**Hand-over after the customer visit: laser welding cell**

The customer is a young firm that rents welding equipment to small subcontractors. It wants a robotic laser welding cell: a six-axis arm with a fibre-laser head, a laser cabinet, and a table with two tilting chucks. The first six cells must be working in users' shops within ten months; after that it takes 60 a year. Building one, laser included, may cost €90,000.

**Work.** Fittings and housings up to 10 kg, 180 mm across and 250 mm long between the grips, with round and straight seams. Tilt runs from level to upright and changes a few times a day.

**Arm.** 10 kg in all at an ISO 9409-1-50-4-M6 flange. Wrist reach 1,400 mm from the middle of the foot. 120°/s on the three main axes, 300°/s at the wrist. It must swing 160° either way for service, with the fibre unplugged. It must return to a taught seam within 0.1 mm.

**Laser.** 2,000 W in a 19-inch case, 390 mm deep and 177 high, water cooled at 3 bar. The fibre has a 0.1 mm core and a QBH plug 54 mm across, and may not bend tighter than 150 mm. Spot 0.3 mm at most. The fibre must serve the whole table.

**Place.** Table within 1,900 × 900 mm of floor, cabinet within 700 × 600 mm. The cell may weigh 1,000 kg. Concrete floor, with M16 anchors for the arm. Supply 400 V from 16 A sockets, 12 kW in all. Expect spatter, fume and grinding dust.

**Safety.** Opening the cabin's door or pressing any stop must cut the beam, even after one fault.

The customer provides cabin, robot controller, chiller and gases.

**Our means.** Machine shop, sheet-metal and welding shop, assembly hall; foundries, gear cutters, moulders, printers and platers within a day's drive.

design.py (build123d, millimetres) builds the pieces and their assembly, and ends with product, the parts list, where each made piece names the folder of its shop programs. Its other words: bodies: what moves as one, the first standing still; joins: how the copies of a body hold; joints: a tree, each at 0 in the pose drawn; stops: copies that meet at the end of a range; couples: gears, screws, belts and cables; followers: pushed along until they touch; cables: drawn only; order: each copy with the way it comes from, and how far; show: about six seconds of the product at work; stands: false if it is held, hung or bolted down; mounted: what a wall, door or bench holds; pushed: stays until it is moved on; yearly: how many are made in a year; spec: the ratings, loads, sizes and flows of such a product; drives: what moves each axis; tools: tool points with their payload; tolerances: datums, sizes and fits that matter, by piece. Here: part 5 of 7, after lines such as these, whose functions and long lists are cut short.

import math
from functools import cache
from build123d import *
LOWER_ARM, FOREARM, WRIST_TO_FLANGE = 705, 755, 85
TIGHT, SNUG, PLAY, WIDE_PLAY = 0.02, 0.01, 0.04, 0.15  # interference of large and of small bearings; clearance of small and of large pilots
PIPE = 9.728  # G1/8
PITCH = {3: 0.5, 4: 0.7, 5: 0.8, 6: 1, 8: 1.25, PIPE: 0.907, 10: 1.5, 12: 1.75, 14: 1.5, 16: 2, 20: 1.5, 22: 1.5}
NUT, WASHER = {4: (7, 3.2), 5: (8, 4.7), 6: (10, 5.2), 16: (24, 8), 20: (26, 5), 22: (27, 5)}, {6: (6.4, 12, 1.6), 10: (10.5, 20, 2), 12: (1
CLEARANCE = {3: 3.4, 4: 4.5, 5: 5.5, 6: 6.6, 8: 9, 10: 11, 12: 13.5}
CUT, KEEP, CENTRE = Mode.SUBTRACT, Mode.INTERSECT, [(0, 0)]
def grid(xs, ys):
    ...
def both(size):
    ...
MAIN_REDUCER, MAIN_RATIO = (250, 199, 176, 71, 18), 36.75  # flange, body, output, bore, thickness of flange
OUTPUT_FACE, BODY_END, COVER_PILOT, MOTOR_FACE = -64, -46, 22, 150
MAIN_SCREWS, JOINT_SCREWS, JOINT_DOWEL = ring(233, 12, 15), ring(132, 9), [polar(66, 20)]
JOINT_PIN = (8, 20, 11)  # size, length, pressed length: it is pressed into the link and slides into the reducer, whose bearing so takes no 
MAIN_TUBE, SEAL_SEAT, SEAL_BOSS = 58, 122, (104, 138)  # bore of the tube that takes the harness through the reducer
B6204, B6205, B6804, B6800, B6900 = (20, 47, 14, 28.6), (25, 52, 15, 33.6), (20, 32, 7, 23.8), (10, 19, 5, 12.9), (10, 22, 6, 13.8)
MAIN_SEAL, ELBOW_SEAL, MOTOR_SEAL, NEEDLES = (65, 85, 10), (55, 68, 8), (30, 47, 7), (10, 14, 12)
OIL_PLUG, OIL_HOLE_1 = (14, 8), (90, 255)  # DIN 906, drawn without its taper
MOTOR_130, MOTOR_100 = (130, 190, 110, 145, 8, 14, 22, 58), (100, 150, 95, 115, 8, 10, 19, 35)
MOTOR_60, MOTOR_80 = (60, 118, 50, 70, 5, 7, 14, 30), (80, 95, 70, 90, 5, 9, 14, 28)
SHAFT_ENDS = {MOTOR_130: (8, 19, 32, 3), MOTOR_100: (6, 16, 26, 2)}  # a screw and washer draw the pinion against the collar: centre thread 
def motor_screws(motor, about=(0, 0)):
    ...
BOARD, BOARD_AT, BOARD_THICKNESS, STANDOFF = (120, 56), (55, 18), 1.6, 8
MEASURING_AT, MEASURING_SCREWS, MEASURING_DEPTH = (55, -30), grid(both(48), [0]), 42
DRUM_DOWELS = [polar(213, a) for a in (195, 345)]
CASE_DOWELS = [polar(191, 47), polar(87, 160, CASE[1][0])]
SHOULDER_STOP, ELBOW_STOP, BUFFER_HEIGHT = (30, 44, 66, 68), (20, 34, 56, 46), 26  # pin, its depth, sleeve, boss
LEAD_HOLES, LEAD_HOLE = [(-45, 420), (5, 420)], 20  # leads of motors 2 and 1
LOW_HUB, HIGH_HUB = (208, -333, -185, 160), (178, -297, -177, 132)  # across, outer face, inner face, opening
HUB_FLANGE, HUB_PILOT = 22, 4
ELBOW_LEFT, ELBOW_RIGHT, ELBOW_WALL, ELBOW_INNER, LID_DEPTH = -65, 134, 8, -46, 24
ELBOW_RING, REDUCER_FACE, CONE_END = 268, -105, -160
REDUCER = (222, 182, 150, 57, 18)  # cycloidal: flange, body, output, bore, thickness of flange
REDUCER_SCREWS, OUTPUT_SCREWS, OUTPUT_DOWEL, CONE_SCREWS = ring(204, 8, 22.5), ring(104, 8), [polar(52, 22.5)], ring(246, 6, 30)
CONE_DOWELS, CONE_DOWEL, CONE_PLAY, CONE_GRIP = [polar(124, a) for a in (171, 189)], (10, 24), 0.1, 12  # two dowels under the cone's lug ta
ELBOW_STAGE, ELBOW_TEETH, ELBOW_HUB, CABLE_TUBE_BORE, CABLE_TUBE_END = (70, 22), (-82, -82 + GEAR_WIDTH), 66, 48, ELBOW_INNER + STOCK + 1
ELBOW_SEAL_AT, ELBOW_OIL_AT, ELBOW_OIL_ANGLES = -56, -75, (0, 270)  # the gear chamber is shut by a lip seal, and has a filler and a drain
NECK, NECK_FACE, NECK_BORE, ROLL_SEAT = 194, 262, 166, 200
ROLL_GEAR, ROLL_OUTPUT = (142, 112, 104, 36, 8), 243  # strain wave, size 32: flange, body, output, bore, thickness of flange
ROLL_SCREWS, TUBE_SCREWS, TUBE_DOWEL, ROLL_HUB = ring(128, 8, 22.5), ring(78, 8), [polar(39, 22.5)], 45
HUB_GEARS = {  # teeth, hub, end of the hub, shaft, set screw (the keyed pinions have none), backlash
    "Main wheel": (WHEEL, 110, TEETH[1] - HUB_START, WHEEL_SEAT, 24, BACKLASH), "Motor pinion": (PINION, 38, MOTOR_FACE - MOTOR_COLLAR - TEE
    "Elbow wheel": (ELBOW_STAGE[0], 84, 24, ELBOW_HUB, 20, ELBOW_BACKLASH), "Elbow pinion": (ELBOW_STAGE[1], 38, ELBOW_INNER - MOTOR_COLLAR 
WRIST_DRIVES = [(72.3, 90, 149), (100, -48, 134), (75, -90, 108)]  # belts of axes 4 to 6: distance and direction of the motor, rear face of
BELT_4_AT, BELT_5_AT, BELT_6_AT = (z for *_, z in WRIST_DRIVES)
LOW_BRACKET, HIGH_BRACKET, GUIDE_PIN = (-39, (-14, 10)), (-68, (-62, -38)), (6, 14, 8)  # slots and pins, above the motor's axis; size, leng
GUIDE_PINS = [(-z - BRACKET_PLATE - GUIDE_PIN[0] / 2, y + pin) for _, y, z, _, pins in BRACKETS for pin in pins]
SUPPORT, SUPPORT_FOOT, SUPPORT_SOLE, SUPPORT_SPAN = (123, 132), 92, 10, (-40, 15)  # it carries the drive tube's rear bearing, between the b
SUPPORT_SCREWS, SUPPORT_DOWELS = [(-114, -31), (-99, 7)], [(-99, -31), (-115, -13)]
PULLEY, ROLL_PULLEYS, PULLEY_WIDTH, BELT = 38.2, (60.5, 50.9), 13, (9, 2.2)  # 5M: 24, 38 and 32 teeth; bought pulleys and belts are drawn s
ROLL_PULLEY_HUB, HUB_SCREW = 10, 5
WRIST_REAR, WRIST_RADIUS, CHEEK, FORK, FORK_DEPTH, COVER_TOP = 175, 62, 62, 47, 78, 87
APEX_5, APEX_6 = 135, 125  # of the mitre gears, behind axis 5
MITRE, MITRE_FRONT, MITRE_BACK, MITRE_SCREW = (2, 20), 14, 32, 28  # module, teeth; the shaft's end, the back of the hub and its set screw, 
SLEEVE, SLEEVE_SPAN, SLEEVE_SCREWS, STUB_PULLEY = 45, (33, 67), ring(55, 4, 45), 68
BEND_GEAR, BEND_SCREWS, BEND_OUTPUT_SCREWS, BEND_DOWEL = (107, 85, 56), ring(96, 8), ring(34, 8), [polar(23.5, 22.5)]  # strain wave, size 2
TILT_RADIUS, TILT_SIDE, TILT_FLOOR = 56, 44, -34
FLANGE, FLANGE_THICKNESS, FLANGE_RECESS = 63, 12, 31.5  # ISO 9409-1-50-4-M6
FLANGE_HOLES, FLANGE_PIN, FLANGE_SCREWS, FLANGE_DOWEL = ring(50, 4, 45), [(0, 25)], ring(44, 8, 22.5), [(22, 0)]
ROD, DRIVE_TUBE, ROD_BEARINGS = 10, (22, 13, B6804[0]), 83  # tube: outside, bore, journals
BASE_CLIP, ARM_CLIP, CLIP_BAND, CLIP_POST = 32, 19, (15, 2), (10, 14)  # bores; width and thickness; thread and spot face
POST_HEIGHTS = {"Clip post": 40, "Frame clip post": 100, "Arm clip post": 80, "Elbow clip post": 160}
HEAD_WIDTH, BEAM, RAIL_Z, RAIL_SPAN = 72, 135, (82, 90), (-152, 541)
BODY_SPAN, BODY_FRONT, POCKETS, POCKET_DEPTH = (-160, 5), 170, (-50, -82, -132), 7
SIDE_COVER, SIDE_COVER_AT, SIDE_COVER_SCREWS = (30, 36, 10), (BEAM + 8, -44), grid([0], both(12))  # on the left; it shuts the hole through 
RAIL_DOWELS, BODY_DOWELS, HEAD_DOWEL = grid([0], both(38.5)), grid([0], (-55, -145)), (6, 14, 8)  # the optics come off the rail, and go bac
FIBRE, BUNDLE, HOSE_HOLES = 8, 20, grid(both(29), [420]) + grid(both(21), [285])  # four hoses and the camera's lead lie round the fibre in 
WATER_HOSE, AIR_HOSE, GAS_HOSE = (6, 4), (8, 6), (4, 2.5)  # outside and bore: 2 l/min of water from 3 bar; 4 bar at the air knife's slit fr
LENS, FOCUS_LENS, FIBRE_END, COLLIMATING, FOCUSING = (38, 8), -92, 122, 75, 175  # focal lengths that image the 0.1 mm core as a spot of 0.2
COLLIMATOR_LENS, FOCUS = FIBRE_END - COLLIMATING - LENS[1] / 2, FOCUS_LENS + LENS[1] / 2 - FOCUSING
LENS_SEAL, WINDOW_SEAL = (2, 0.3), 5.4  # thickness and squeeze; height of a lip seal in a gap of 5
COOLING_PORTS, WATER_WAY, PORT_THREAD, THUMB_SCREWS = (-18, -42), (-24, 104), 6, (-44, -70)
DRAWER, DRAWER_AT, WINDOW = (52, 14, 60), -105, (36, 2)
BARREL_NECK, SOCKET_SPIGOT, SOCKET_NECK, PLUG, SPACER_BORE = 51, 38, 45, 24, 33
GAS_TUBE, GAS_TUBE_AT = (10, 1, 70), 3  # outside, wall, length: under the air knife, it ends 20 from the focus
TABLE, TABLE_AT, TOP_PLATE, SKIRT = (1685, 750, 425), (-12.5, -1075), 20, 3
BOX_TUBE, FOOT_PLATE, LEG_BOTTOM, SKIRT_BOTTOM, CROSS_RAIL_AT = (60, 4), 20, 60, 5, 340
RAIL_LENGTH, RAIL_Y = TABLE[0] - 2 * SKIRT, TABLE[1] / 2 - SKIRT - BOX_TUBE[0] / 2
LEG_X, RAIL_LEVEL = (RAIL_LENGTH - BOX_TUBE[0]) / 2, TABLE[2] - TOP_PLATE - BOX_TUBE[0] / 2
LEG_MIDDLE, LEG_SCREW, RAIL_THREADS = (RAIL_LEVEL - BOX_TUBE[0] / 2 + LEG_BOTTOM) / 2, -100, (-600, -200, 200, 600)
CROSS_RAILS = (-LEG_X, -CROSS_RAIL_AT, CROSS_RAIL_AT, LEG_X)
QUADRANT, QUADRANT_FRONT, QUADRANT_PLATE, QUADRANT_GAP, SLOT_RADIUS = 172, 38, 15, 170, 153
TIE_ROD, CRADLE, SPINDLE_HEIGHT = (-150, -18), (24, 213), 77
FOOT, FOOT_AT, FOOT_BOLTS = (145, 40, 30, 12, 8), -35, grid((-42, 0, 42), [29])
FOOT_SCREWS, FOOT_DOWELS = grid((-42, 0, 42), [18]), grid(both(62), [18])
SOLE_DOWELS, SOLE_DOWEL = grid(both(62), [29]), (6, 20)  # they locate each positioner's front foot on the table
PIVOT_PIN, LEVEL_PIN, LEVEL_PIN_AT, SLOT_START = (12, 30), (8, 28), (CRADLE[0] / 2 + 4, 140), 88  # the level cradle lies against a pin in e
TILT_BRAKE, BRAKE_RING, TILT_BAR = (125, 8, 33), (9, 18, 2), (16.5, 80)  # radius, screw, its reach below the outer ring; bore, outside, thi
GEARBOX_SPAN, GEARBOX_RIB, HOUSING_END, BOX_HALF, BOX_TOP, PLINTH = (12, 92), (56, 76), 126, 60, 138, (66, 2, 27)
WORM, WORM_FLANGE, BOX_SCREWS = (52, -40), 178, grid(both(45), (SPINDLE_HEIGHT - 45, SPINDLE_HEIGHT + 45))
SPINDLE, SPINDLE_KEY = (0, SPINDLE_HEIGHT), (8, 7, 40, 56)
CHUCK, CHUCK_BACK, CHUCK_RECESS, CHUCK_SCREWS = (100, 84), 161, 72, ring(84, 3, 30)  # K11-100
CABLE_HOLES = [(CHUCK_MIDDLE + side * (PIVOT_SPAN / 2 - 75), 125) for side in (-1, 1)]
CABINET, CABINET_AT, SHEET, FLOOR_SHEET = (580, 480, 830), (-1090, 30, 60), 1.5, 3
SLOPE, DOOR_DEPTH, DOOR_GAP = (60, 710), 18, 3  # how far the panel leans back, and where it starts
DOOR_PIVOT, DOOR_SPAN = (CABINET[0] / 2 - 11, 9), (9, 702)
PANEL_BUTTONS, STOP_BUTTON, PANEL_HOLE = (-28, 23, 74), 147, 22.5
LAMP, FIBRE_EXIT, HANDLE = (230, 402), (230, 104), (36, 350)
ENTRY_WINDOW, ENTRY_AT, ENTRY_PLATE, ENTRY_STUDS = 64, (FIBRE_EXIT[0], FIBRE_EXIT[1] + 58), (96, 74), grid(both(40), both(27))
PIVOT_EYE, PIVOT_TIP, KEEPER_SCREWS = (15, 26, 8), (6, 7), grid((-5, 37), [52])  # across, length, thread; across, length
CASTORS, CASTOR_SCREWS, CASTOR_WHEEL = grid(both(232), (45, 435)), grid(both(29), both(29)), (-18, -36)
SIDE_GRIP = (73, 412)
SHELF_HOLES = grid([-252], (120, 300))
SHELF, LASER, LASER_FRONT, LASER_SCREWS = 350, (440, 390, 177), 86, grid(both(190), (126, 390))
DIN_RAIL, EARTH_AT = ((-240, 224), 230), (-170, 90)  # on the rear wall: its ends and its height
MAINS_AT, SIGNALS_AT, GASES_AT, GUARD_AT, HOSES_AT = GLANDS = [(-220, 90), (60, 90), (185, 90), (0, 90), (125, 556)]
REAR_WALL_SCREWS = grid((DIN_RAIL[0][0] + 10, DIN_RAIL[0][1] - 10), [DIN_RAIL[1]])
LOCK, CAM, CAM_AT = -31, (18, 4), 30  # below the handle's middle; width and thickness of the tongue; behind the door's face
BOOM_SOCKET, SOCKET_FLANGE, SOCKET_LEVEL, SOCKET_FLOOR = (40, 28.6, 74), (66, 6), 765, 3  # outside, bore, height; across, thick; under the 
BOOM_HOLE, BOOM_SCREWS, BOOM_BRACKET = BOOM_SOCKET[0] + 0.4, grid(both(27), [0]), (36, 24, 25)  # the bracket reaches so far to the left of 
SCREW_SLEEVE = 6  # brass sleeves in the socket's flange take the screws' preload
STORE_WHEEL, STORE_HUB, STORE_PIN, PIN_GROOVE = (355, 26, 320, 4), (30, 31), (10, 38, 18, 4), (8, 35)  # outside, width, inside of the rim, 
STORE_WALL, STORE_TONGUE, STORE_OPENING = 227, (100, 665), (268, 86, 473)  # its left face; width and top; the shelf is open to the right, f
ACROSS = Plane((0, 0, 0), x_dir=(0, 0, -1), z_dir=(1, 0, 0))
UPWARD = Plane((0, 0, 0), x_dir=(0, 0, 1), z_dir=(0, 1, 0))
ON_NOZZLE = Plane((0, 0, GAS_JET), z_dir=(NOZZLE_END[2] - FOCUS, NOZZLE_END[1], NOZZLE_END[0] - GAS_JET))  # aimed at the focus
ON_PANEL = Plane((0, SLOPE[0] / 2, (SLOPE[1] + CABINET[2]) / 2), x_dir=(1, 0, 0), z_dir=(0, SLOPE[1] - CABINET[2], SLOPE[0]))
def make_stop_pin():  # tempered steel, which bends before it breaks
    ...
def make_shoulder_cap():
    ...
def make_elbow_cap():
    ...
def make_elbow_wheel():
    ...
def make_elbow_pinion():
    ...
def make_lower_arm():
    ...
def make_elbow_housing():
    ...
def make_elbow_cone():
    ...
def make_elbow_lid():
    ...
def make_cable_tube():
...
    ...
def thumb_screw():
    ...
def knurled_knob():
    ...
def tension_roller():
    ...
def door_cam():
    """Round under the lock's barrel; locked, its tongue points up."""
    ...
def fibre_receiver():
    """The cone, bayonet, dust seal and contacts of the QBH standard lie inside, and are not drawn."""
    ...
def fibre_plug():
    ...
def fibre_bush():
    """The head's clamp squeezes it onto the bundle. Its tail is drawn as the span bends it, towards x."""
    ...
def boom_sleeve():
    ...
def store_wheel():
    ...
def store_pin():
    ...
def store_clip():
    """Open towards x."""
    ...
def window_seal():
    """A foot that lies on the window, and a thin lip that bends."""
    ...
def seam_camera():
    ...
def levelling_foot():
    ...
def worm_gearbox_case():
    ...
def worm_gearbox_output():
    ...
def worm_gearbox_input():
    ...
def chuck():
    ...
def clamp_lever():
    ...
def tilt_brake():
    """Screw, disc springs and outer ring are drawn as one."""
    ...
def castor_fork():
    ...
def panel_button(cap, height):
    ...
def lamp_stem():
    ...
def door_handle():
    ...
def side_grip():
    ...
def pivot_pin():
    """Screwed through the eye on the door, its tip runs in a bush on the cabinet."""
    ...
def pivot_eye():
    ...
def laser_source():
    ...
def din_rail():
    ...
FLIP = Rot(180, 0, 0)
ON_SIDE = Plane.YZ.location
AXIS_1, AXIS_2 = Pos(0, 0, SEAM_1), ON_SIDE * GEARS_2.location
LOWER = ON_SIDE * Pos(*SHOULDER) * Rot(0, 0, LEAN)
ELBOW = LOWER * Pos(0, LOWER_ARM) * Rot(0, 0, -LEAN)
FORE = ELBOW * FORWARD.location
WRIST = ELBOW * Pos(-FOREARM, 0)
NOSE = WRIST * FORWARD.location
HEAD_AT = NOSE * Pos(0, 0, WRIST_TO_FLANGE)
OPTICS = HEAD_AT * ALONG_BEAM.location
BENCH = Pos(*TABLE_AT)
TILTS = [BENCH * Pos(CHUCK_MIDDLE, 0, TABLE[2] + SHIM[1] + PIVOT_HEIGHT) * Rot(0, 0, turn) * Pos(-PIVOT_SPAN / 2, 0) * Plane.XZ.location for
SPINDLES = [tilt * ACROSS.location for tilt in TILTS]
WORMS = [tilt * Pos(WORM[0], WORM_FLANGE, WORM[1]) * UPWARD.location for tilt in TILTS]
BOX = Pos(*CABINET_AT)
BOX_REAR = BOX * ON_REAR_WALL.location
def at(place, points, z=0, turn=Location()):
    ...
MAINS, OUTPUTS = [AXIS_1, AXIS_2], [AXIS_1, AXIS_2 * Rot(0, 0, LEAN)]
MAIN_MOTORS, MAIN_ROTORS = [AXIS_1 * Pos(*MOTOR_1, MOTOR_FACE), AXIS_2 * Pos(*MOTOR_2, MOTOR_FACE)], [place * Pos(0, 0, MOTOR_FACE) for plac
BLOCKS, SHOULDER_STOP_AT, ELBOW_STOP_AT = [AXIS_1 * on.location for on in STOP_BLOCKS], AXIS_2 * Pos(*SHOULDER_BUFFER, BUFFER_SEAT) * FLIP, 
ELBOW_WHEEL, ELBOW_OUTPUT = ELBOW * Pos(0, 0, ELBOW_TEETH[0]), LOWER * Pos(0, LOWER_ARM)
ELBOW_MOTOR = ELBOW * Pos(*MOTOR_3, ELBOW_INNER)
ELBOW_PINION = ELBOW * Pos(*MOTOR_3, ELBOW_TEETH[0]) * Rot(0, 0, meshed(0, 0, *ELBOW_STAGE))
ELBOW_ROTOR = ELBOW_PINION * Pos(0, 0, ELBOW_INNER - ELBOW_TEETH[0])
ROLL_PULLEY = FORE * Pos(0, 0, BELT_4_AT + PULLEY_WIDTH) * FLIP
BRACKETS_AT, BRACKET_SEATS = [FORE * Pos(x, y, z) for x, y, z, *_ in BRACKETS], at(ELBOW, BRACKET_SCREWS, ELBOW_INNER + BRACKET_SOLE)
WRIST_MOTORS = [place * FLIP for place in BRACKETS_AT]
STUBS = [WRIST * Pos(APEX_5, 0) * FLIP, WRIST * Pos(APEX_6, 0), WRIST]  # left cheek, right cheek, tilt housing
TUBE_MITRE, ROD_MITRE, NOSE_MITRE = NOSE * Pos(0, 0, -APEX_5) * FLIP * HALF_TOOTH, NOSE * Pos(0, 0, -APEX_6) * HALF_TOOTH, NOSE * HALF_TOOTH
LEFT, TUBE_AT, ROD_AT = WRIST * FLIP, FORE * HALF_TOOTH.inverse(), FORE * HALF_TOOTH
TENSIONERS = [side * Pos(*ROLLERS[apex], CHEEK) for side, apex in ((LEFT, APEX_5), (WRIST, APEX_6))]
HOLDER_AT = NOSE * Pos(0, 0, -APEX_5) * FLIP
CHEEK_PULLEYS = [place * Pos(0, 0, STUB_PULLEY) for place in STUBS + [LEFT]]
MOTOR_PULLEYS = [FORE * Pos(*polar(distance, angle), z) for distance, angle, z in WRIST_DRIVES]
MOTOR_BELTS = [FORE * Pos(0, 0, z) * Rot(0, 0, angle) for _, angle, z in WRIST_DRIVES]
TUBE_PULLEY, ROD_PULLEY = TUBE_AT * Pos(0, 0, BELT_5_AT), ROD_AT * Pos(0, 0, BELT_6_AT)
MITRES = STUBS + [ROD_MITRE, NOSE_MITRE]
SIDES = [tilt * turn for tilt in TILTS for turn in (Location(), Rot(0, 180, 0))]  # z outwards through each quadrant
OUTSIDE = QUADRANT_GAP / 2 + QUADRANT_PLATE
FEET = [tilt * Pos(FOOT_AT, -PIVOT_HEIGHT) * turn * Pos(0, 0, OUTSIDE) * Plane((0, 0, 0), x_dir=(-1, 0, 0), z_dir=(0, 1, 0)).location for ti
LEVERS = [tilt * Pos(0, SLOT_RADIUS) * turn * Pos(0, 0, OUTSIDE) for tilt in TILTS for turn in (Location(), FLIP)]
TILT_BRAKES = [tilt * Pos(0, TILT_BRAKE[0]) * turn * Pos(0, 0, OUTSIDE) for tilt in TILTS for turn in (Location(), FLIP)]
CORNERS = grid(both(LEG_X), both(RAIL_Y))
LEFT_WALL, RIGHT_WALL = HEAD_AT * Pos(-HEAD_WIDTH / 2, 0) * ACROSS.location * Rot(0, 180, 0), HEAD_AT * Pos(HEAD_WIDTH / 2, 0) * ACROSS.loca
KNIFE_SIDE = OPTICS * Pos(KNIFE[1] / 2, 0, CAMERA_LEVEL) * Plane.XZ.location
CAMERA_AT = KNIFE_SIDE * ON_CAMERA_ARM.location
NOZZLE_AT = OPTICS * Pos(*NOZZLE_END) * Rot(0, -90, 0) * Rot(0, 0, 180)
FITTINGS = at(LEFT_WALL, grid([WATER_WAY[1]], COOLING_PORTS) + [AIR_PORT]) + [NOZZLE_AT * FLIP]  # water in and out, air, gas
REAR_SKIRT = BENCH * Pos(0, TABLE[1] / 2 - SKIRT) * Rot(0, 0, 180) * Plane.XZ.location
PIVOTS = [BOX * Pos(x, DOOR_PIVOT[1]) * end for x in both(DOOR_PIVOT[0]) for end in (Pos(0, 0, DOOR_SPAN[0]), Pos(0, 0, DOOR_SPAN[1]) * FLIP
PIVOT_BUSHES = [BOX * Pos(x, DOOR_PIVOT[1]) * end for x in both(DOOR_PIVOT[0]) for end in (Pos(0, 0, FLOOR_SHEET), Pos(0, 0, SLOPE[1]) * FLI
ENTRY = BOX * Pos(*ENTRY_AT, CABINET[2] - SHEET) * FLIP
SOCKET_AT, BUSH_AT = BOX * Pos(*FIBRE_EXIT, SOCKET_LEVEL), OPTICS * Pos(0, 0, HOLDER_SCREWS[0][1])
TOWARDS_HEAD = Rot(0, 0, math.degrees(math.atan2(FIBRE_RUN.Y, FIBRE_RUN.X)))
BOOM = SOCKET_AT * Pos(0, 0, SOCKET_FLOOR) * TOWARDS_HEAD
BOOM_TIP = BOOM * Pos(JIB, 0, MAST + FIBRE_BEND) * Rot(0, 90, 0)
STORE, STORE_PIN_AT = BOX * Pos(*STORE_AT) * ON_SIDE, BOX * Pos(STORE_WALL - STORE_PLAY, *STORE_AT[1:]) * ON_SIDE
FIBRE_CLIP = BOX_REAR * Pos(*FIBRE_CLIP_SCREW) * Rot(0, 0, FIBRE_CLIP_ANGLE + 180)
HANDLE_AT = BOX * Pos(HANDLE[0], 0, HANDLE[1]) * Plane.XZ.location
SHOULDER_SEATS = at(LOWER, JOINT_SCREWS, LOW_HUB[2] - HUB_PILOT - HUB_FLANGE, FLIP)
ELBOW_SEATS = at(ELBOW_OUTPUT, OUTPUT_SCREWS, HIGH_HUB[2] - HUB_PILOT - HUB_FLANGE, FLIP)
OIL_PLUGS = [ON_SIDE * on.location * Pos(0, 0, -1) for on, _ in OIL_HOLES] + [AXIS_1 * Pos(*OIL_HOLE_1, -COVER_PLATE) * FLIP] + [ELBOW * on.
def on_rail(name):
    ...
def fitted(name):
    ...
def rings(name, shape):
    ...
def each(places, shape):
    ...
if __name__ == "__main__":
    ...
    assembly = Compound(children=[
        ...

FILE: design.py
        *each([motor * Pos(0, 0, MOTOR_SEAL[2] - 3) * FLIP for motor in MAIN_MOTORS + [ELBOW_MOTOR]], lip_seal(*MOTOR_SEAL)),  # Motor seal
        *each([main * Pos(0, 0, SEAL_SEAT + MAIN_SEAL[2]) * FLIP for main in MAINS], lip_seal(*MAIN_SEAL)),  # Main seal
        *each(OIL_PLUGS, set_screw(*OIL_PLUG)),  # Oil plug
        *each(at(ON_SIDE, LEAD_HOLES), sleeve(12.4, LEAD_HOLE + 0.4, 186, 206)),  # Lead grommet
        *each(at(AXIS_1, DRUM_DOWELS, -9) + at(AXIS_2, CASE_DOWELS, -9) + [p for output in OUTPUTS for p in at(output, JOINT_DOWEL, OUTPUT_FACE - JOINT_PIN[2])] + at(ELBOW_OUTPUT, OUTPUT_DOWEL, HIGH_HUB[2] - HUB_PILOT - JOINT_PIN[2]), dowel(*JOINT_PIN[:2])),  # Dowel
        *each(BLOCKS, stop_block()),  # Turntable buffer
        SHOULDER_STOP_AT * make_stop_pin(),  # Stop pin-1
        SHOULDER_STOP_AT * buffer(SHOULDER_STOP),  # Buffer-1
        ELBOW_STOP_AT * Pos(0, 0, -ELBOW_STOP[1]) * dowel(ELBOW_STOP[0], ELBOW_STOP[1] + BUFFER_HEIGHT),  # Elbow stop pin-1
        ELBOW_STOP_AT * buffer(ELBOW_STOP),  # Elbow buffer-1
        LOWER * make_lower_arm(),  # Lower arm-1
        *each(SHOULDER_SEATS, sleeve(*WASHER[12][:2], 0, WASHER[12][2])),  # Shoulder washer
        *each(ELBOW_SEATS, sleeve(*WASHER[10][:2], 0, WASHER[10][2])),  # Elbow washer
        ELBOW * make_cable_tube(),  # Cable tube-1
        ELBOW * liner(CABLE_TUBE_BORE, HIGH_HUB[2] - HUB_PILOT, CABLE_TUBE_END),  # Tube liner-1
        LOWER * Pos(0, 0, LOW_HUB[1]) * FLIP * make_shoulder_cap(),  # Shoulder cap-1
        LOWER * Pos(0, LOWER_ARM, HIGH_HUB[1]) * FLIP * make_elbow_cap(),  # Elbow cap-1
        ELBOW * make_elbow_housing(),  # Elbow housing-1
        ELBOW * make_elbow_cone(),  # Elbow cone-1
        *each(at(ELBOW, CONE_DOWELS, REDUCER_FACE - CONE_DOWEL[1] / 2), dowel(*CONE_DOWEL)),  # Cone dowel
        ELBOW * Pos(0, 0, ELBOW_RIGHT) * make_elbow_lid(),  # Elbow lid-1
        ELBOW * elbow_reducer_case(),  # Elbow reducer case-1
        ELBOW_OUTPUT * elbow_reducer_output(),  # Elbow reducer output-1
        ELBOW * hollow_input(REDUCER[3], ELBOW_HUB, REDUCER_FACE - 29.95, ELBOW_TEETH[0] + HUB_GEARS["Elbow wheel"][2], ELBOW_TEETH[0] + HUB_GEARS["Elbow wheel"][4]),  # Elbow reducer input-1
        ELBOW * Pos(0, 0, ELBOW_SEAL_AT + ELBOW_SEAL[2]) * FLIP * lip_seal(*ELBOW_SEAL),  # Elbow seal-1
        ELBOW_WHEEL * make_elbow_wheel(),  # Elbow wheel-1
        ELBOW_PINION * make_elbow_pinion(),  # Elbow pinion-1
        ELBOW_PINION * end_washer(MOTOR_100),  # Elbow pinion washer-1
        ELBOW_MOTOR * motor_case(MOTOR_100),  # Elbow motor-1
        ELBOW_ROTOR * motor_rotor(MOTOR_100),  # Elbow motor rotor-1
        ELBOW_ROTOR * parallel_key(motor_key(MOTOR_100), MOTOR_100[6]),  # Elbow motor key-1
        *each(BRACKETS_AT[::2], make_motor_bracket()),  # Motor bracket
        BRACKETS_AT[1] * make_high_motor_bracket(),  # High motor bracket-1
        *each(BRACKET_SEATS, sleeve(*WASHER[6][:2], 0, WASHER[6][2])),  # Bracket washer
        *each(at(ELBOW, GUIDE_PINS, ELBOW_INNER - GUIDE_PIN[2]), dowel(*GUIDE_PIN[:2])),  # Guide pin
        FORE * make_tube_support(),  # Tube support-1
        *each(at(ELBOW, SUPPORT_DOWELS, ELBOW_INNER - GUIDE_PIN[2]), dowel(GUIDE_PIN[0], 20)),  # Support dowel
        *each(WRIST_MOTORS, motor_case(MOTOR_60)),  # Wrist motor
        *each(WRIST_MOTORS, motor_rotor(MOTOR_60)),  # Wrist motor rotor
        FORE * roll_gear_case(),  # Roll gear case-1
        FORE * roll_gear_output(),  # Roll gear output-1
        FORE * hollow_input(ROLL_GEAR[3], ROLL_HUB, BELT_4_AT, ROLL_SEAT + 25.95, BELT_4_AT + PULLEY_WIDTH - pulley_screw(ROLL_PULLEY_HUB)),  # Roll gear input-1
        FORE * Pos(*TUBE_DOWEL[0], ROLL_OUTPUT - 6) * dowel(6, 14),  # Forearm dowel-1
        FORE * make_forearm_tube(),  # Forearm tube-1
        TUBE_AT * make_drive_tube(),  # Drive tube-1
        *each([FORE * Pos(0, 0, z) for z in (SUPPORT[0], FOREARM - APEX_5 - MITRE_FRONT - NEEDLES[2])], sleeve(ROD + PLAY, NEEDLES[1], 0, NEEDLES[2])),  # Needle bearing
        ROD_AT * make_drive_rod(),  # Drive rod-1
        MOTOR_PULLEYS[0] * pulley(ROLL_PULLEYS[1], MOTOR_60[6], flanges=0),  # Roll motor pulley-1
        *each(MOTOR_PULLEYS[1:], pulley(PULLEY, MOTOR_60[6], flanges=0)),  # Motor pulley
        ROLL_PULLEY * pulley(ROLL_PULLEYS[0], ROLL_HUB, ROLL_PULLEY_HUB),  # Roll pulley-1
        TUBE_PULLEY * pulley(PULLEY, DRIVE_TUBE[2]),  # Tube pulley-1
        *each(CHEEK_PULLEYS[:2], pulley(PULLEY, ROD, flanges=0)),  # Stub pulley
        *each(CHEEK_PULLEYS[2:] + [ROD_PULLEY], pulley(PULLEY, ROD)),  # Pulley
        MOTOR_BELTS[0] * belt(WRIST_DRIVES[0][0], *ROLL_PULLEYS),  # Roll belt-1
        MOTOR_BELTS[1] * belt(WRIST_DRIVES[1][0]),  # Tube belt-1
        MOTOR_BELTS[2] * belt(WRIST_DRIVES[2][0]),  # Motor belt-1
        CHEEK_PULLEYS[3] * belt(APEX_5),  # Left belt-1
        CHEEK_PULLEYS[2] * belt(APEX_6),  # Right belt-1
        *each(TENSIONERS, tension_roller()),  # Tension roller
        WRIST * make_wrist_housing(),  # Wrist housing-1
        *each([side * Pos(0, 0, CHEEK) for side in (LEFT, WRIST)], make_wrist_cover()),  # Wrist cover
        HOLDER_AT * make_tube_bearing_holder(),  # Tube bearing holder-1
        *each(STUBS[:2], make_bearing_sleeve()),  # Bearing sleeve
        WRIST * make_trunnion(),  # Trunnion-1
        *each(STUBS, make_stub_shaft()),  # Stub shaft
        *each([stub * Pos(0, 0, z) for stub in STUBS for z in (MITRE_BACK, SLEEVE_SPAN[1])], sleeve(ROD + 0.1, 13, 0, 1)),  # Spacer ring
        HOLDER_AT * Pos(0, 0, MITRE_BACK) * sleeve(DRIVE_TUBE[2] + 0.1, 23, 0, 1),  # Tube spacer ring-1
        *each(MITRES, mitre_gear(ROD)),  # Mitre gear
        TUBE_MITRE * mitre_gear(DRIVE_TUBE[2]),  # Tube mitre gear-1
        LEFT * bend_gear_case(),  # Bend gear case-1
        LEFT * bend_gear_output(),  # Bend gear output-1
        LEFT * bend_gear_input(),  # Bend gear input-1
        WRIST * make_tilt_housing(),  # Tilt housing-1
        NOSE * turn_gear_case(),  # Turn gear case-1
        NOSE * turn_gear_output(),  # Turn gear output-1
        NOSE_MITRE * turn_gear_input(),  # Turn gear input-1
        *each(at(WRIST, BEND_DOWEL, 0.5 - FORK) + at(HEAD_AT, FLANGE_DOWEL, -FLANGE_THICKNESS - 6), dowel(4, 10)),  # Wrist dowel
        HEAD_AT * make_tool_flange(),  # Tool flange-1
        HEAD_AT * Pos(*FLANGE_PIN[0], -6) * dowel(6, 14),  # Flange pin-1
        HEAD_AT * make_head_bracket(),  # Head bracket-1
        HEAD_AT * make_fibre_rail(),  # Fibre rail-1
        *each(at(HEAD_AT, RAIL_DOWELS, RAIL_Z[0] - HEAD_DOWEL[2]) + at(HEAD_AT, BODY_DOWELS, RAIL_Z[1] + HEAD_DOWEL[2], FLIP), dowel(*HEAD_DOWEL[:2])),  # Head dowel
        BUSH_AT * make_fibre_holder(),  # Fibre holder-1
        BUSH_AT * make_fibre_clamp(),  # Fibre clamp-1
        BUSH_AT * TOWARDS_HEAD * Rot(0, 0, 180) * fibre_bush(),  # Fibre bush-1
        HEAD_AT * make_head_body(),  # Head body-1
        LEFT_WALL * Pos(*SIDE_COVER_AT) * make_side_cover(),  # Side cover-1
        HEAD_AT * make_window_drawer(),  # Window drawer-1
        HEAD_AT * Pos(0, DRAWER_AT, BODY_FRONT + 1) * knurled_knob(),  # Drawer knob-1
        OPTICS * sleeve(0, WINDOW[0], DRAWER_AT, DRAWER_AT + WINDOW[1]),  # Protective window-1
        OPTICS * Pos(0, 0, DRAWER_AT + WINDOW[1]) * window_seal(),  # Window seal-1
        OPTICS * Pos(0, 0, FOCUS_LENS) * sleeve(0, LENS[0], 0, LENS[1]),  # Focus lens-1
        OPTICS * Pos(0, 0, COLLIMATOR_LENS) * sleeve(0, LENS[0], 0, LENS[1]),  # Collimator lens-1
        OPTICS * make_lens_spacer(),  # Lens spacer-1
        OPTICS * sleeve(SPACER_BORE, LENS[0] - 0.5, COLLIMATOR_LENS - LENS_SEAL[0], COLLIMATOR_LENS),  # Lens seal-1
        OPTICS * make_collimator_barrel(),  # Collimator barrel-1
        OPTICS * fibre_receiver(),  # Fibre receiver-1
        OPTICS * fibre_plug(),  # Fibre plug-1
        OPTICS * make_air_knife(),  # Air knife-1
        NOZZLE_AT * make_gas_nozzle(),  # Gas nozzle-1
        NOZZLE_AT * ON_NOZZLE.offset(GAS_TUBE_AT).location * make_gas_tube(),  # Gas tube-1
        KNIFE_SIDE * make_camera_arm(),  # Camera arm-1
        CAMERA_AT * seam_camera(),  # Seam camera-1
        *each(FITTINGS[:2], elbow_fitting(WATER_HOSE)),  # Water fitting
        FITTINGS[2] * elbow_fitting(AIR_HOSE),  # Air fitting-1
        FITTINGS[3] * push_fitting(6, GAS_HOSE),  # Hose fitting-1
        OPTICS * Pos(WATER_WAY[0], BEAM - WATER_WAY[1], BODY_SPAN[1]) * blanking_plug(),  # Passage plug-1
        *each(at(RIGHT_WALL, grid([-BEAM], THUMB_SCREWS)), thumb_screw()),  # Thumb screw
        BENCH * Pos(0, 0, TABLE[2] - TOP_PLATE) * make_table_top(),  # Table top-1
        *each(at(BENCH, grid([0], both(RAIL_Y)), RAIL_LEVEL, Plane.YZ.location), make_long_rail()),  # Long rail
        *each(at(BENCH, grid(CROSS_RAILS, [0]), RAIL_LEVEL, Plane.XZ.location), make_cross_rail()),  # Cross rail
        *each(at(BENCH, CORNERS, LEG_MIDDLE), make_table_leg()),  # Table leg
        *each(at(BENCH, CORNERS, LEG_BOTTOM - FOOT_PLATE), make_foot_plate()),  # Foot plate
        *each([BENCH * Pos(*corner) * Rot(0, 0, inward) for corner, inward in zip(CORNERS, (45, -45, 135, -135))], levelling_foot()),  # Levelling foot
        *each(at(BENCH, CORNERS, LEG_BOTTOM - FOOT_PLATE, FLIP), hex_nut(16)),  # Foot nut
        BENCH * Pos(0, SKIRT - TABLE[1] / 2) * Plane.XZ.location * make_long_skirt(),  # Long skirt-1
        REAR_SKIRT * make_rear_skirt(),  # Rear skirt-1
        *each([BENCH * Rot(0, 0, turn) * Pos(RAIL_LENGTH / 2, 0) * ON_SIDE for turn in (0, 180)], make_end_skirt()),  # End skirt
        *each(at(BENCH, CABLE_HOLES, TABLE[2]), grommet(22, 14, TOP_PLATE)),  # Table grommet
        *each([tilt * Pos(0, 0, z) for tilt in TILTS for z in (QUADRANT_GAP / 2, -OUTSIDE)], make_quadrant()),  # Quadrant
        *each(FEET, make_angle_foot()),  # Angle foot
        *each([p for foot in FEET for p in at(foot, FOOT_BOLTS)], foot_shim()),  # Foot shim
        *each([foot * Pos(x, -10, z) * Rot(-90, 0, 0) for foot in FEET for x, z in FOOT_DOWELS], dowel(6, 20)),  # Foot dowel
        *each(at(BENCH, table_dowels(), TABLE[2] - SOLE_DOWEL[1] / 2), dowel(*SOLE_DOWEL)),  # Table dowel
        *each([tilt * Pos(*LEVEL_PIN_AT) * turn * Pos(0, 0, OUTSIDE - LEVEL_PIN[1]) for tilt in TILTS for turn in (Location(), FLIP)], dowel(*LEVEL_PIN)),  # Level pin
        *each([tilt * Pos(*TIE_ROD, -QUADRANT_GAP / 2) for tilt in TILTS], make_tie_rod()),  # Tie rod
        *each(TILTS, make_cradle()),  # Cradle
        *each([side * Pos(0, 0, OUTSIDE - PIVOT_PIN[1] - 1) for side in SIDES], dowel(*PIVOT_PIN)),  # Tilt pin
        *each(LEVERS, clamp_lever()),  # Clamp lever
        *each(TILT_BRAKES, tilt_brake()),  # Tilt brake
        *each([place * Pos(0, 0, -QUADRANT_PLATE - BRAKE_RING[2]) for place in TILT_BRAKES], sleeve(*BRAKE_RING[:2], 0, BRAKE_RING[2])),  # Brake ring
        *each(TILTS, worm_gearbox_case()),  # Worm gearbox case
        *each([spindle * Pos(*SPINDLE) for spindle in SPINDLES], worm_gearbox_output()),  # Worm gearbox output
        *each(WORMS, worm_gearbox_input()),  # Worm gearbox input
        *each(WORMS, motor_case(MOTOR_80)),  # Chuck motor
        *each(WORMS, motor_rotor(MOTOR_80)),  # Chuck motor rotor
        *each(SPINDLES, make_spindle_housing()),  # Spindle housing
        *each([spindle * Pos(*SPINDLE) for spindle in SPINDLES], make_spindle()),  # Spindle
        *each([spindle * Pos(*SPINDLE) for spindle in SPINDLES], parallel_key(SPINDLE_KEY, B6205[0])),  # Spindle key
        *each([spindle * Pos(*SPINDLE) for spindle in SPINDLES], sleeve(B6205[0] + 0.1, 32, GEARBOX_SPAN[1] + B6205[2], HOUSING_END - B6205[2])),  # Spindle spacer
        *each([spindle * Pos(*SPINDLE, GEARBOX_SPAN[0]) for spindle in SPINDLES], sleeve(10.5, 34, -3, 0)),  # Spindle washer
        *each([spindle * Pos(*SPINDLE, CHUCK_BACK) for spindle in SPINDLES], chuck()),  # Chuck
        BOX * make_cabinet_floor(),  # Cabinet floor-1
        BOX * make_cabinet_shell(),  # Cabinet shell-1
        BOX * make_cabinet_roof(),  # Cabinet roof-1
        ENTRY * make_entry_plate(),  # Entry plate-1
        *each(at(ENTRY, ENTRY_STUDS), sleeve(0, 4, 0, 10)),  # Entry stud
        *each(at(ENTRY, ENTRY_STUDS, SHEET), hex_nut(4)),  # Entry nut
        BOX * make_shelf(),  # Shelf-1
        *each(at(BOX, SHELF_HOLES, SHELF), grommet(40, 34, FLOOR_SHEET)),  # Shelf grommet
        BOX * Pos(0, 0, SHELF - 2 * FLOOR_SHEET) * make_door_keeper(),  # Door keeper-1
        BOX * Pos(-1, DOOR_DEPTH + FLOOR_SHEET, SHELF - 5) * Plane.XZ.location * make_door_tab(),  # Door tab-1

        BOX * Pos(-CABINET[0] / 2, 0) * make_left_door(),  # Left door-1
        BOX * Pos(DOOR_GAP / 2, 0) * make_right_door(),  # Right door-1
        *each(PIVOTS, pivot_pin()),  # Pivot pin
        *each(PIVOTS, pivot_eye()),  # Pivot eye
        *each(PIVOT_BUSHES, sleeve(PIVOT_TIP[0] + 0.2, 14, 0, DOOR_SPAN[0] - FLOOR_SHEET)),  # Pivot bush
        HANDLE_AT * door_handle(),  # Door handle-1
        HANDLE_AT * Pos(0, LOCK) * door_cam(),  # Door cam-1
        BOX * Plane((-CABINET[0] / 2, *SIDE_GRIP), x_dir=(0, -1, 0), z_dir=(-1, 0, 0)).location * side_grip(),  # Side grip-1
        *each(at(BOX, CASTORS), castor_fork()),  # Castor fork
        *each(at(BOX * Pos(CASTOR_WHEEL[0], 0), CASTORS, CASTOR_WHEEL[1], Plane.XZ.location), sleeve(8.1, 48, -12.5, 12.5)),  # Castor wheel
        *each([p for centre in CASTORS for p in at(BOX * Pos(*centre), CASTOR_SCREWS, FLOOR_SHEET)], hex_nut(6)),  # Castor nut
        *each(at(BOX * ON_PANEL.location, grid(PANEL_BUTTONS, [0])), panel_button(22, 7)),  # Push button
        BOX * ON_PANEL.location * Pos(STOP_BUTTON, 0) * panel_button(26, 20),  # Stop button-1
        BOX * Pos(*LAMP, CABINET[2]) * lamp_stem(),  # Lamp stem-1
        BOX * Pos(*LAMP, CABINET[2]) * sleeve(0, 30, 74, 176),  # Signal lamp-1
        BOX * make_boom_bracket(),  # Boom bracket-1
        SOCKET_AT * make_boom_socket(),  # Boom socket-1
        *each(at(SOCKET_AT, BOOM_SCREWS), sleeve(CLEARANCE[4], SCREW_SLEEVE + 0.08, -SOCKET_FLANGE[1], 0)),  # Socket sleeve
        BOOM * make_fibre_boom(),  # Fibre boom-1
        BOOM_TIP * boom_sleeve(),  # Boom sleeve-1
        BOX * Pos(STORE_WALL, 0) * ON_SIDE * make_store_wall(),  # Store wall-1
        STORE * store_wheel(),  # Store wheel-1
        STORE_PIN_AT * store_pin(),  # Store pin-1
        STORE_PIN_AT * Pos(0, 0, PIN_GROOVE[1]) * store_clip(),  # Store clip-1
        FIBRE_CLIP * harness_clip(BUNDLE),  # Fibre clip-1
        FIBRE_CLIP * Pos(0, 0, CLIP_BAND[1]) * hex_nut(6),  # Fibre clip nut-1
        *each(at(BOX_REAR, GLANDS, -SHEET, FLIP), gland(20, 13, SHEET)),  # Gland
        *each(at(BOX_REAR, GLANDS) + at(BOX, [LAMP], CABINET[2] - SHEET, FLIP), hex_nut(20)),  # Lock nut
        *each(at(BOX * ON_PANEL.location, grid(PANEL_BUTTONS + (STOP_BUTTON,), [0]), -SHEET, FLIP), hex_nut(22)),  # Button nut
        BOX * Pos(0, 0, SHELF) * laser_source(),  # Laser source-1
        BOX_REAR * Pos(0, DIN_RAIL[1]) * din_rail(),  # Mounting rail-1
        *each(at(BOX_REAR, REAR_WALL_SCREWS, 1), hex_nut(5)),  # Rear wall nut
        on_rail("Main breaker"),  # Main breaker-1
        on_rail("Contactor"),  # Contactor-1
        on_rail("Power supply"),  # Power supply-1
        on_rail("Earth terminal"),  # Earth terminal-1
        on_rail("Safety relay"),  # Safety relay-1
        on_rail("Controller"),  # Controller-1
        on_rail("Gas valves"),  # Gas valves-1
        *rings("Input bearing", outer_ring),  # Input bearing outer
        *rings("Input bearing", inner_ring),  # Input bearing inner
        *rings("Idler bearing", outer_ring),  # Idler bearing outer
        *rings("Idler bearing", inner_ring),  # Idler bearing inner
        *rings("Drive tube bearing", outer_ring),  # Drive tube bearing outer
        *rings("Drive tube bearing", inner_ring),  # Drive tube bearing inner
        *rings("Drive rod bearing", outer_ring),  # Drive rod bearing outer
        *rings("Drive rod bearing", inner_ring),  # Drive rod bearing inner
        *rings("Stub bearing", outer_ring),  # Stub bearing outer
        *rings("Stub bearing", inner_ring),  # Stub bearing inner
        *rings("Trunnion bearing", outer_ring),  # Trunnion bearing outer
        *rings("Trunnion bearing", inner_ring),  # Trunnion bearing inner
        *rings("Spindle bearing", outer_ring),  # Spindle bearing outer
        *rings("Spindle bearing", inner_ring),  # Spindle bearing inner
        *fitted("Main reducer screw"),  # Main reducer screw
        *fitted("Base screw"),  # Base screw
        *fitted("Shoulder screw"),  # Shoulder screw
        *fitted("Turntable cover screw"),  # Turntable cover screw
        *fitted("Gear cover screw"),  # Gear cover screw
        *fitted("Main motor screw"),  # Main motor screw
        *fitted("Cap screw"),  # Cap screw
        *fitted("Connector plate screw"),  # Connector plate screw
        *fitted("Connector screw"),  # Connector screw
        *fitted("Board screw"),  # Board screw
        *fitted("Measuring unit screw"),  # Measuring unit screw
        *fitted("Reducer screw"),  # Reducer screw
        *fitted("Elbow screw"),  # Elbow screw
        *fitted("Cone screw"),  # Cone screw
        *fitted("Elbow motor screw"),  # Elbow motor screw
        *fitted("Gear set screw"),  # Gear set screw
        *fitted("Pinion screw"),  # Pinion screw
        *fitted("Elbow pinion screw"),  # Elbow pinion screw
        *fitted("Stop block screw"),  # Stop block screw
        *fitted("Clip screw"),  # Clip screw
        *fitted("Lid screw"),  # Lid screw
        *fitted("Bracket screw"),  # Bracket screw
        *fitted("Support screw"),  # Support screw
        *fitted("Wrist motor screw"),  # Wrist motor screw
        *fitted("Roll gear screw"),  # Roll gear screw
        *fitted("Forearm screw"),  # Forearm screw
        *fitted("Wrist screw"),  # Wrist screw
        *fitted("Holder screw"),  # Holder screw
        *fitted("Sleeve screw"),  # Sleeve screw
        *fitted("Trunnion screw"),  # Trunnion screw
        *fitted("Bend gear screw"),  # Bend gear screw
        *fitted("Tilt housing screw"),  # Tilt housing screw
        *fitted("Turn gear screw"),  # Turn gear screw
        *fitted("Flange screw"),  # Flange screw
        *fitted("Wrist cover screw"),  # Wrist cover screw
        *fitted("Roller screw"),  # Roller screw
        *fitted("Mitre set screw"),  # Mitre set screw
        *fitted("Pulley set screw"),  # Pulley set screw
        *fitted("Grease plug"),  # Grease plug
        *fitted("Head screw"),  # Head screw
        *fitted("Rail screw"),  # Rail screw
        *fitted("Head body screw"),  # Head body screw
        *fitted("Fibre clamp screw"),  # Fibre clamp screw
        *fitted("Side cover screw"),  # Side cover screw
        *fitted("Blanking screw"),  # Blanking screw
        *fitted("Barrel set screw"),  # Barrel set screw
        *fitted("Optics set screw"),  # Optics set screw
        *fitted("Air knife screw"),  # Air knife screw
        *fitted("Nozzle screw"),  # Nozzle screw
        *fitted("Camera arm screw"),  # Camera arm screw
        *fitted("Camera screw"),  # Camera screw
        *fitted("Table top screw"),  # Table top screw
        *fitted("Skirt screw"),  # Skirt screw
        *fitted("Foot bolt"),  # Foot bolt
        *fitted("Foot screw"),  # Foot screw
        *fitted("Tie rod screw"),  # Tie rod screw
        *fitted("Gearbox screw"),  # Gearbox screw
        *fitted("Spindle housing screw"),  # Spindle housing screw
        *fitted("Spindle screw"),  # Spindle screw
        *fitted("Chuck screw"),  # Chuck screw
        *fitted("Chuck motor screw"),  # Chuck motor screw
        *fitted("Castor screw"),  # Castor screw
        *fitted("Laser screw"),  # Laser screw
        *fitted("Keeper screw"),  # Keeper screw
        *fitted("Rear wall screw"),  # Rear wall screw
        *fitted("Boom screw"),  # Boom screw
        *fitted("Fibre clip screw"),  # Fibre clip screw
    ])


# ================================================================ product
ORANGE, GREY, WHITE, FIBRE_ORANGE = "#f0761a paint", "#4c4c4e paint", "#dcdcd8 paint", "#e8560e"
IRON, CAST_ALLOY, ALLOY, GEAR_STEEL = "ductile iron", "aluminium A356", "aluminium 6061-T6", "case-hardening steel 16MnCr5"


def made(material, finish, *names):
    return {name: {"folder": name.lower().replace(" ", "_"), "material": material, "finish": finish} for name in names}


def bought(name, sold_as, grams, finish="steel", material="steel", threads=()):
    return {name: {"bought": sold_as, "finish": finish, "material": material, "grams": grams, **({"threads": list(threads)} if threads else {})}}


def nuts(size, points, z0, z1, on=Plane.XY):
    """The tapped holes of a bought piece."""
    return [{"male": False, "d": size, "pitch": PITCH[size], "from": list(on.from_local_coords((x, y, z0))), "to": list(on.from_local_coords((x, y, z1)))} for x, y in points]


def stud(size, z0, z1):
    return [{"male": True, "d": size, "pitch": PITCH[size], "from": [0, 0, z0], "to": [0, 0, z1]}]


def centre_thread(motor):
    size, depth, *_ = SHAFT_ENDS[motor]
    return nuts(size, CENTRE, -motor[7], depth - motor[7])


def mitre_thread(bore):
    return nuts(4, [(0, MITRE_SCREW)], mitre_hub(bore) / 2, bore / 2, Plane.YZ)


def bought_pulley(name, teeth, d, bore, hub, more, grams):
    """Bored for retaining compound."""
    return bought(name, f"timing pulley 5M, {teeth} teeth, bore {bore}{more}", grams, "aluminium", "aluminium", nuts(4, [(0, pulley_screw(hub))], (bore + 12 if hub else d) / 2, bore / 2, Plane.YZ))


def bought_post(name, grams):
    height, thread = POST_HEIGHTS[name], CLIP_POST[0]
    return bought(name, f"hexagon spacer M6 x {height}, male and female", grams, "zinc steel", threads=stud(6, 0, -thread) + nuts(6, CENTRE, height, height - thread - 2))


MAIN_MOTOR = "AC servo motor 130 frame, 2.6 kW, 10 N m, 3000 rpm, keyed shaft, with resolver and 24 V brake 16 N m"
ELBOW_SERVO = "AC servo motor 100 frame, 1.5 kW, 4.8 N m, 3000 rpm, keyed shaft, with resolver and 24 V brake 8 N m"
WRIST_SERVO = "AC servo motor 60 frame, 400 W, 1.27 N m, 5000 rpm, with resolver and 24 V brake 1.5 N m"
CHUCK_SERVO = "AC servo motor 80 frame, 400 W, 1.27 N m, 3000 rpm, with encoder"
MAIN_UNIT = f"hollow cycloidal reducer size 100C, {MAIN_RATIO}:1, 980 N m, 1 arcmin, with main bearing, seals and input shaft"
CYCLOIDAL = "hollow cycloidal reducer size 50C, 32.54:1, with main bearing and seals"
ROLL_UNIT = "hollow strain wave reducer size 32, 50:1, with crossed roller bearing"
BEND_UNIT = "flat strain wave reducer size 25, 50:1, with crossed roller bearing and input shaft"
TURN_UNIT = "high-torque strain wave reducer size 17, 50:1, with crossed roller bearing and input shaft"
WORM_UNIT = "worm gearbox, 40 mm centres, 40:1, hollow output 25, flatted input 14"
CASTOR_UNIT, LAMP_UNIT = "levelling castor 48 mm, 250 kg", "LED signal tower, green, 24 V 1 W"
QBH_UNIT = "QBH coupling: the armoured fibre's water-cooled plug, and its receiver with bayonet lock, dust seal and interlock contacts"
LOCK_UNIT = "snap-in swing handle with key lock and quarter-turn cam"

PIECES = {
    **made(IRON, ORANGE, "Base", "Frame", "Turntable cover", "Gear cover"),
    **made(CAST_ALLOY, ORANGE, "Lower arm", "Elbow housing", "Elbow cone", "Elbow lid", "Forearm tube", "Wrist housing", "Wrist cover"),
    **made(ALLOY, ORANGE, "Cable cover", "Shoulder cap", "Elbow cap", "Tilt housing"),
    **made("alloy steel 42CrMo4", "steel", "Idler axle"),
    **made("alloy steel 42CrMo4", "blackened steel", "Stop pin"),
    **made(GEAR_STEEL, "steel", "Main wheel", "Idler", "Motor pinion", "Elbow wheel", "Elbow pinion"),
    **made("steel C45", "steel", "Main cable tube", "Cable tube", "Drive tube", "Stub shaft"),
    **made("hardened shaft steel", "steel", "Drive rod"),
    **made("structural steel S355", "zinc steel", "Stop ring"),
    **made("steel C45", ORANGE, "Tool flange"),
    **made("stainless steel 303", "stainless steel", "Spindle", "Tie rod"),
    **made(ALLOY, "aluminium", "Motor bracket", "High motor bracket", "Tube support", "Tube bearing holder", "Bearing sleeve", "Trunnion", "Head bracket", "Fibre rail", "Fibre holder", "Fibre clamp", "Head body", "Side cover", "Collimator barrel",
           "Lens spacer", "Air knife", "Camera arm", "Quadrant", "Angle foot", "Cradle", "Spindle housing"),
    **made(ALLOY, "black aluminium", "Window drawer"),
    **made("copper", "nickel", "Gas nozzle", "Gas tube"),
    **made("mild steel S235", ORANGE, "Connector plate", "Button cover"),
    **made("mild steel S235", GREY, "Table top", "Long rail", "Cross rail", "Table leg", "Foot plate", "Long skirt", "Rear skirt", "End skirt"),
    **made("steel DC01", WHITE, "Cabinet floor", "Cabinet shell", "Cabinet roof", "Entry plate", "Shelf", "Left door", "Right door", "Door tab", "Door keeper", "Store wall", "Boom bracket"),
    **made("aluminium 6063-T6", f"{FIBRE_ORANGE} paint", "Fibre boom"),
    **made("acetal (POM)", "#dcdcd8 plastic", "Boom socket"),
    **made("FR4", "green", "Brake board"),
    **bought("Main motor", MAIN_MOTOR, 11500, ORANGE), **bought("Main motor rotor", MAIN_MOTOR, 3200, threads=centre_thread(MOTOR_130)),
    **bought("Elbow motor", ELBOW_SERVO, 4900, "black paint"), **bought("Elbow motor rotor", ELBOW_SERVO, 1500, threads=centre_thread(MOTOR_100)),
    **bought("Wrist motor", WRIST_SERVO, 1250, "black paint"), **bought("Wrist motor rotor", WRIST_SERVO, 420),
    **bought("Chuck motor", CHUCK_SERVO, 1500, "aluminium"), **bought("Chuck motor rotor", CHUCK_SERVO, 520),
    **bought("Main reducer case", MAIN_UNIT, 5500), **bought("Main reducer input", MAIN_UNIT, 1900),
    **bought("Main reducer output", MAIN_UNIT, 12500, ORANGE, threads=nuts(12, JOINT_SCREWS, OUTPUT_FACE, OUTPUT_FACE + 24)),
    **bought("Elbow reducer case", CYCLOIDAL, 5000), **bought("Elbow reducer input", CYCLOIDAL, 500),
    **bought("Elbow reducer output", CYCLOIDAL, 8500, ORANGE, threads=nuts(10, OUTPUT_SCREWS, HIGH_HUB[2] - HUB_PILOT, HIGH_HUB[2] - HUB_PILOT + 20)),
    **bought("Roll gear case", ROLL_UNIT, 1700), **bought("Roll gear input", ROLL_UNIT, 280),
    **bought("Roll gear output", ROLL_UNIT, 1500, threads=nuts(6, TUBE_SCREWS, ROLL_OUTPUT, ROLL_OUTPUT - 14)),
    **bought("Bend gear case", BEND_UNIT, 600), **bought("Bend gear input", BEND_UNIT, 30),
    **bought("Bend gear output", BEND_UNIT, 290, threads=nuts(5, BEND_OUTPUT_SCREWS, TILT_SIDE - 2, TILT_SIDE + 8)),
    **bought("Turn gear case", TURN_UNIT, 380, ORANGE), **bought("Turn gear input", TURN_UNIT, 50),
    **bought("Turn gear output", TURN_UNIT, 280, threads=nuts(4, FLANGE_SCREWS, WRIST_TO_FLANGE - FLANGE_THICKNESS, WRIST_TO_FLANGE - FLANGE_THICKNESS - 9)),
    **bought("Worm gearbox case", WORM_UNIT, 2600, "aluminium", "aluminium", nuts(8, BOX_SCREWS, GEARBOX_SPAN[0], GEARBOX_SPAN[0] + 17, ACROSS) + nuts(8, BOX_SCREWS, GEARBOX_SPAN[1], GEARBOX_SPAN[1] - 17, ACROSS)
             + nuts(5, motor_screws(MOTOR_80, WORM[::-1]), WORM_FLANGE, WORM_FLANGE - 9, UPWARD)),
    **bought("Worm gearbox output", WORM_UNIT, 640), **bought("Worm gearbox input", WORM_UNIT, 240),
    **bought("Chuck", "three-jaw scroll chuck K11-100", 4300, "chrome", threads=nuts(8, CHUCK_SCREWS, 0, 16)),
    **bought("Mitre gear", "hardened mitre gear, module 2, 20 teeth, bore 10", 85, threads=mitre_thread(ROD)),
    **bought("Tube mitre gear", "hardened mitre gear, module 2, 20 teeth, bore 20", 75, threads=mitre_thread(DRIVE_TUBE[2])),
    **bought_pulley("Pulley", 24, PULLEY, ROD, 0, "", 42), **bought_pulley("Tube pulley", 24, PULLEY, DRIVE_TUBE[2], 0, "", 33), **bought_pulley("Roll pulley", 38, ROLL_PULLEYS[0], ROLL_HUB, ROLL_PULLEY_HUB, ", with hub", 75),
    **bought_pulley("Motor pulley", 24, PULLEY, MOTOR_60[6], 0, ", no flanges", 35), **bought_pulley("Roll motor pulley", 32, ROLL_PULLEYS[1], MOTOR_60[6], 0, ", no flanges", 66),
    **bought_pulley("Stub pulley", 24, PULLEY, ROD, 0, ", no flanges", 38),
    **bought("Roll belt", "toothed belt 320-5M-9", 12, "black rubber", "rubber"), **bought("Tube belt", "toothed belt 320-5M-9", 12, "black rubber", "rubber"),
    **bought("Motor belt", "toothed belt 270-5M-9", 10, "black rubber", "rubber"), **bought("Left belt", "toothed belt 395-5M-9", 14, "black rubber", "rubber"), **bought("Right belt", "toothed belt 375-5M-9", 13, "black rubber", "rubber"),
    **bought("Main seal", "rotary shaft seal 65 x 85 x 10", 28, "black rubber", "rubber NBR"), **bought("Elbow seal", "rotary shaft seal 55 x 68 x 8", 14, "black rubber", "rubber NBR"),
    **bought("Motor seal", "rotary shaft seal 30 x 47 x 7", 10, "black rubber", "rubber FKM"), **bought("Needle bearing", "sealed drawn cup needle bearing HK1012-RS, 10 x 14 x 12", 5),  # cup and needles are drawn as one
    **bought("Main motor key", "parallel key DIN 6885 A 6 x 6 x 25", 7), **bought("Elbow motor key", "parallel key DIN 6885 A 6 x 6 x 25", 7), **bought("Spindle key", "parallel key DIN 6885 A 8 x 7 x 40", 17),
    **bought("Pinion washer", "shaft end washer 8.4 x 32 x 3", 18), **bought("Elbow pinion washer", "shaft end washer 6.4 x 26 x 2", 8), **bought("Support dowel", "dowel pin with pulling thread ISO 8735 6 x 20", 4),
    **bought("Turntable buffer", "polyurethane block buffer 60 x 40 x 30, 95 Shore A, with a steel bush for M6", 88, "#4a2a14 plastic", "TPU"), **bought("Buffer", "polyurethane sleeve 30 x 66 x 26, 95 Shore A", 85, "#4a2a14 plastic", "TPU"),
    **bought("Elbow buffer", "polyurethane sleeve 20 x 56 x 26, 80 Shore A", 67, "#4a2a14 plastic", "TPU"), **bought("Elbow stop pin", "hardened dowel pin ISO 8734 20 x 60", 146),
    **bought("Main tube liner", "polyurethane hose 52 x 58, 234 long", 155, "black rubber", "TPU"), **bought("Tube liner", "polyurethane hose 42 x 48, 171 long", 93, "black rubber", "TPU"),
    **bought("Base harness clip", f"rubber-lined clip DIN 3016, {BASE_CLIP} x 15", 22, "zinc steel"), **bought("Harness clip", f"rubber-lined clip DIN 3016, {ARM_CLIP} x 15", 15, "zinc steel"),
    **bought_post("Clip post", 27), **bought_post("Frame clip post", 68), **bought_post("Arm clip post", 54), **bought_post("Elbow clip post", 108),
    **bought("Main connector", "keyed industrial connector with earth, size 10 B, 6 poles of 690 V 40 A and 12 of 10 A", 170, "grey paint", "aluminium"),
    **bought("Connector", "18-pole keyed industrial connector with earth, size 10 B, 500 V 16 A", 150, "grey paint", "aluminium"),
    **bought("Measuring unit", "resolver measurement unit, 24 V 3 W, with six resolver sockets, a keyed serial socket and a 3.6 V backup battery", 220, "black plastic", "ABS", nuts(4, MEASURING_SCREWS, 0, -10)),
    **bought("Board spacer", "threaded spacer M3 x 8", 1, "brass", "brass", nuts(3, CENTRE, 0, STANDOFF)),
    **bought("Protective window", "fused silica protective window 36 x 2, coated for 1070 nm", 4.5, "clear", "glass"),
    **bought("Focus lens", f"fused silica focus lens 38 mm, f {FOCUSING}", 20, "clear", "glass"), **bought("Collimator lens", f"fused silica collimator lens 38 mm, f {COLLIMATING}", 20, "clear", "glass"),  # drawn flat
    **bought("Fibre plug", QBH_UNIT, 280, "stainless steel", "stainless steel"), **bought("Fibre receiver", QBH_UNIT, 110, "aluminium", "aluminium"),
    **bought("Seam camera", "seam camera 24 V 2 W", 45, "aluminium", "aluminium"),
    **bought("Water fitting", "swivel elbow push-in fitting G1/8 with sealing ring, for 6 mm tube", 22, "nickel", "brass", stud(PIPE, 0, -PORT_THREAD)),
    **bought("Air fitting", "swivel elbow push-in fitting G1/8 with sealing ring, for 8 mm tube", 26, "nickel", "brass", stud(PIPE, 0, -PORT_THREAD)),
    **bought("Passage plug", "blanking plug G1/8 with collar and EPDM sealing ring", 7, "stainless steel", "stainless steel", stud(PIPE, 0, -PORT_THREAD)),
    **bought("Hose fitting", "push-in fitting M6 with sealing ring, for 4 mm tube", 8, "nickel", "brass", stud(6, 0, -PORT_THREAD)), **bought("Thumb screw", "knurled thumb screw M6 x 20", 19, "aluminium", "aluminium", stud(6, 3, -17)),
    **bought("Drawer knob", "knurled knob M4", 2, "aluminium", "aluminium", stud(4, 0, -6)), **bought("Cover knob", "knurled knob M4", 2, "aluminium", "aluminium", stud(4, 0, -6)),
    **bought("Idler spacer", "spacer ring 20 x 25 x 4", 5), **bought("Spacer ring", "spacer ring 10 x 13 x 1", 0.4), **bought("Tube spacer ring", "spacer ring 20 x 23 x 1", 0.8),
    **bought("Oil plug", "taper plug DIN 906 M14 x 1.5, with sealant", 8, ORANGE, threads=stud(14, 0, -OIL_PLUG[1])), **bought("Lead grommet", "cable bush 12 x 20", 5, "black rubber", "rubber"),
    **bought("Tension roller", "smooth belt roller 40 x 12 with a sealed ball bearing, on an eccentric hub", 55, "aluminium", "aluminium"),  # roller and hub are drawn as one
    **bought("Earth stud", "weld stud M5 x 12 with a large flange", 2.4, "copper", threads=stud(5, 1, 12)), **bought("Shelf grommet", "grommet for a 40 mm hole", 4, "black rubber", "rubber"),
    **bought("Levelling foot", "levelling foot M16 x 60 with a lug for an M10 floor anchor", 300, "zinc steel", threads=stud(16, 24, 75)), **bought("Table grommet", "grommet for a 22 mm hole", 6, "black rubber", "rubber"),
    **bought("Foot shim", "slotted laminated shim 32 x 40 for M8, leaves of 0.025", 15, "stainless steel", "stainless steel"), **bought("Side grip", "snap-in recessed grip 28 x 88", 16, "#dcdcd8 plastic", "ABS"),
    **bought("Tilt brake", "cap screw M8 x 40 with disc springs 16 x 8.2 and a brass friction ring 9 x 18 x 2", 32, "zinc steel", threads=stud(TILT_BRAKE[1], 0, -TILT_BRAKE[2])), **bought("Brake ring", "brass friction ring 9 x 18 x 2", 3.2, "brass", "brass"),
    **bought("Clamp lever", "adjustable clamp lever M10 x 31", 170, "chrome", "zinc", stud(10, 0, -QUADRANT_PLATE - 16)), **bought("Spindle spacer", "spacer ring 25 x 32 x 4", 10), **bought("Spindle washer", "shaft end washer 10.5 x 34 x 3", 19),
    **bought("Pivot pin", "screw-in hinge pin M8 with a 6 mm tip and a locking patch", 16, "zinc steel", threads=stud(PIVOT_EYE[2], PIVOT_EYE[1], 0)), **bought("Pivot bush", "weld-on hinge bush for a 6 mm pin", 6),
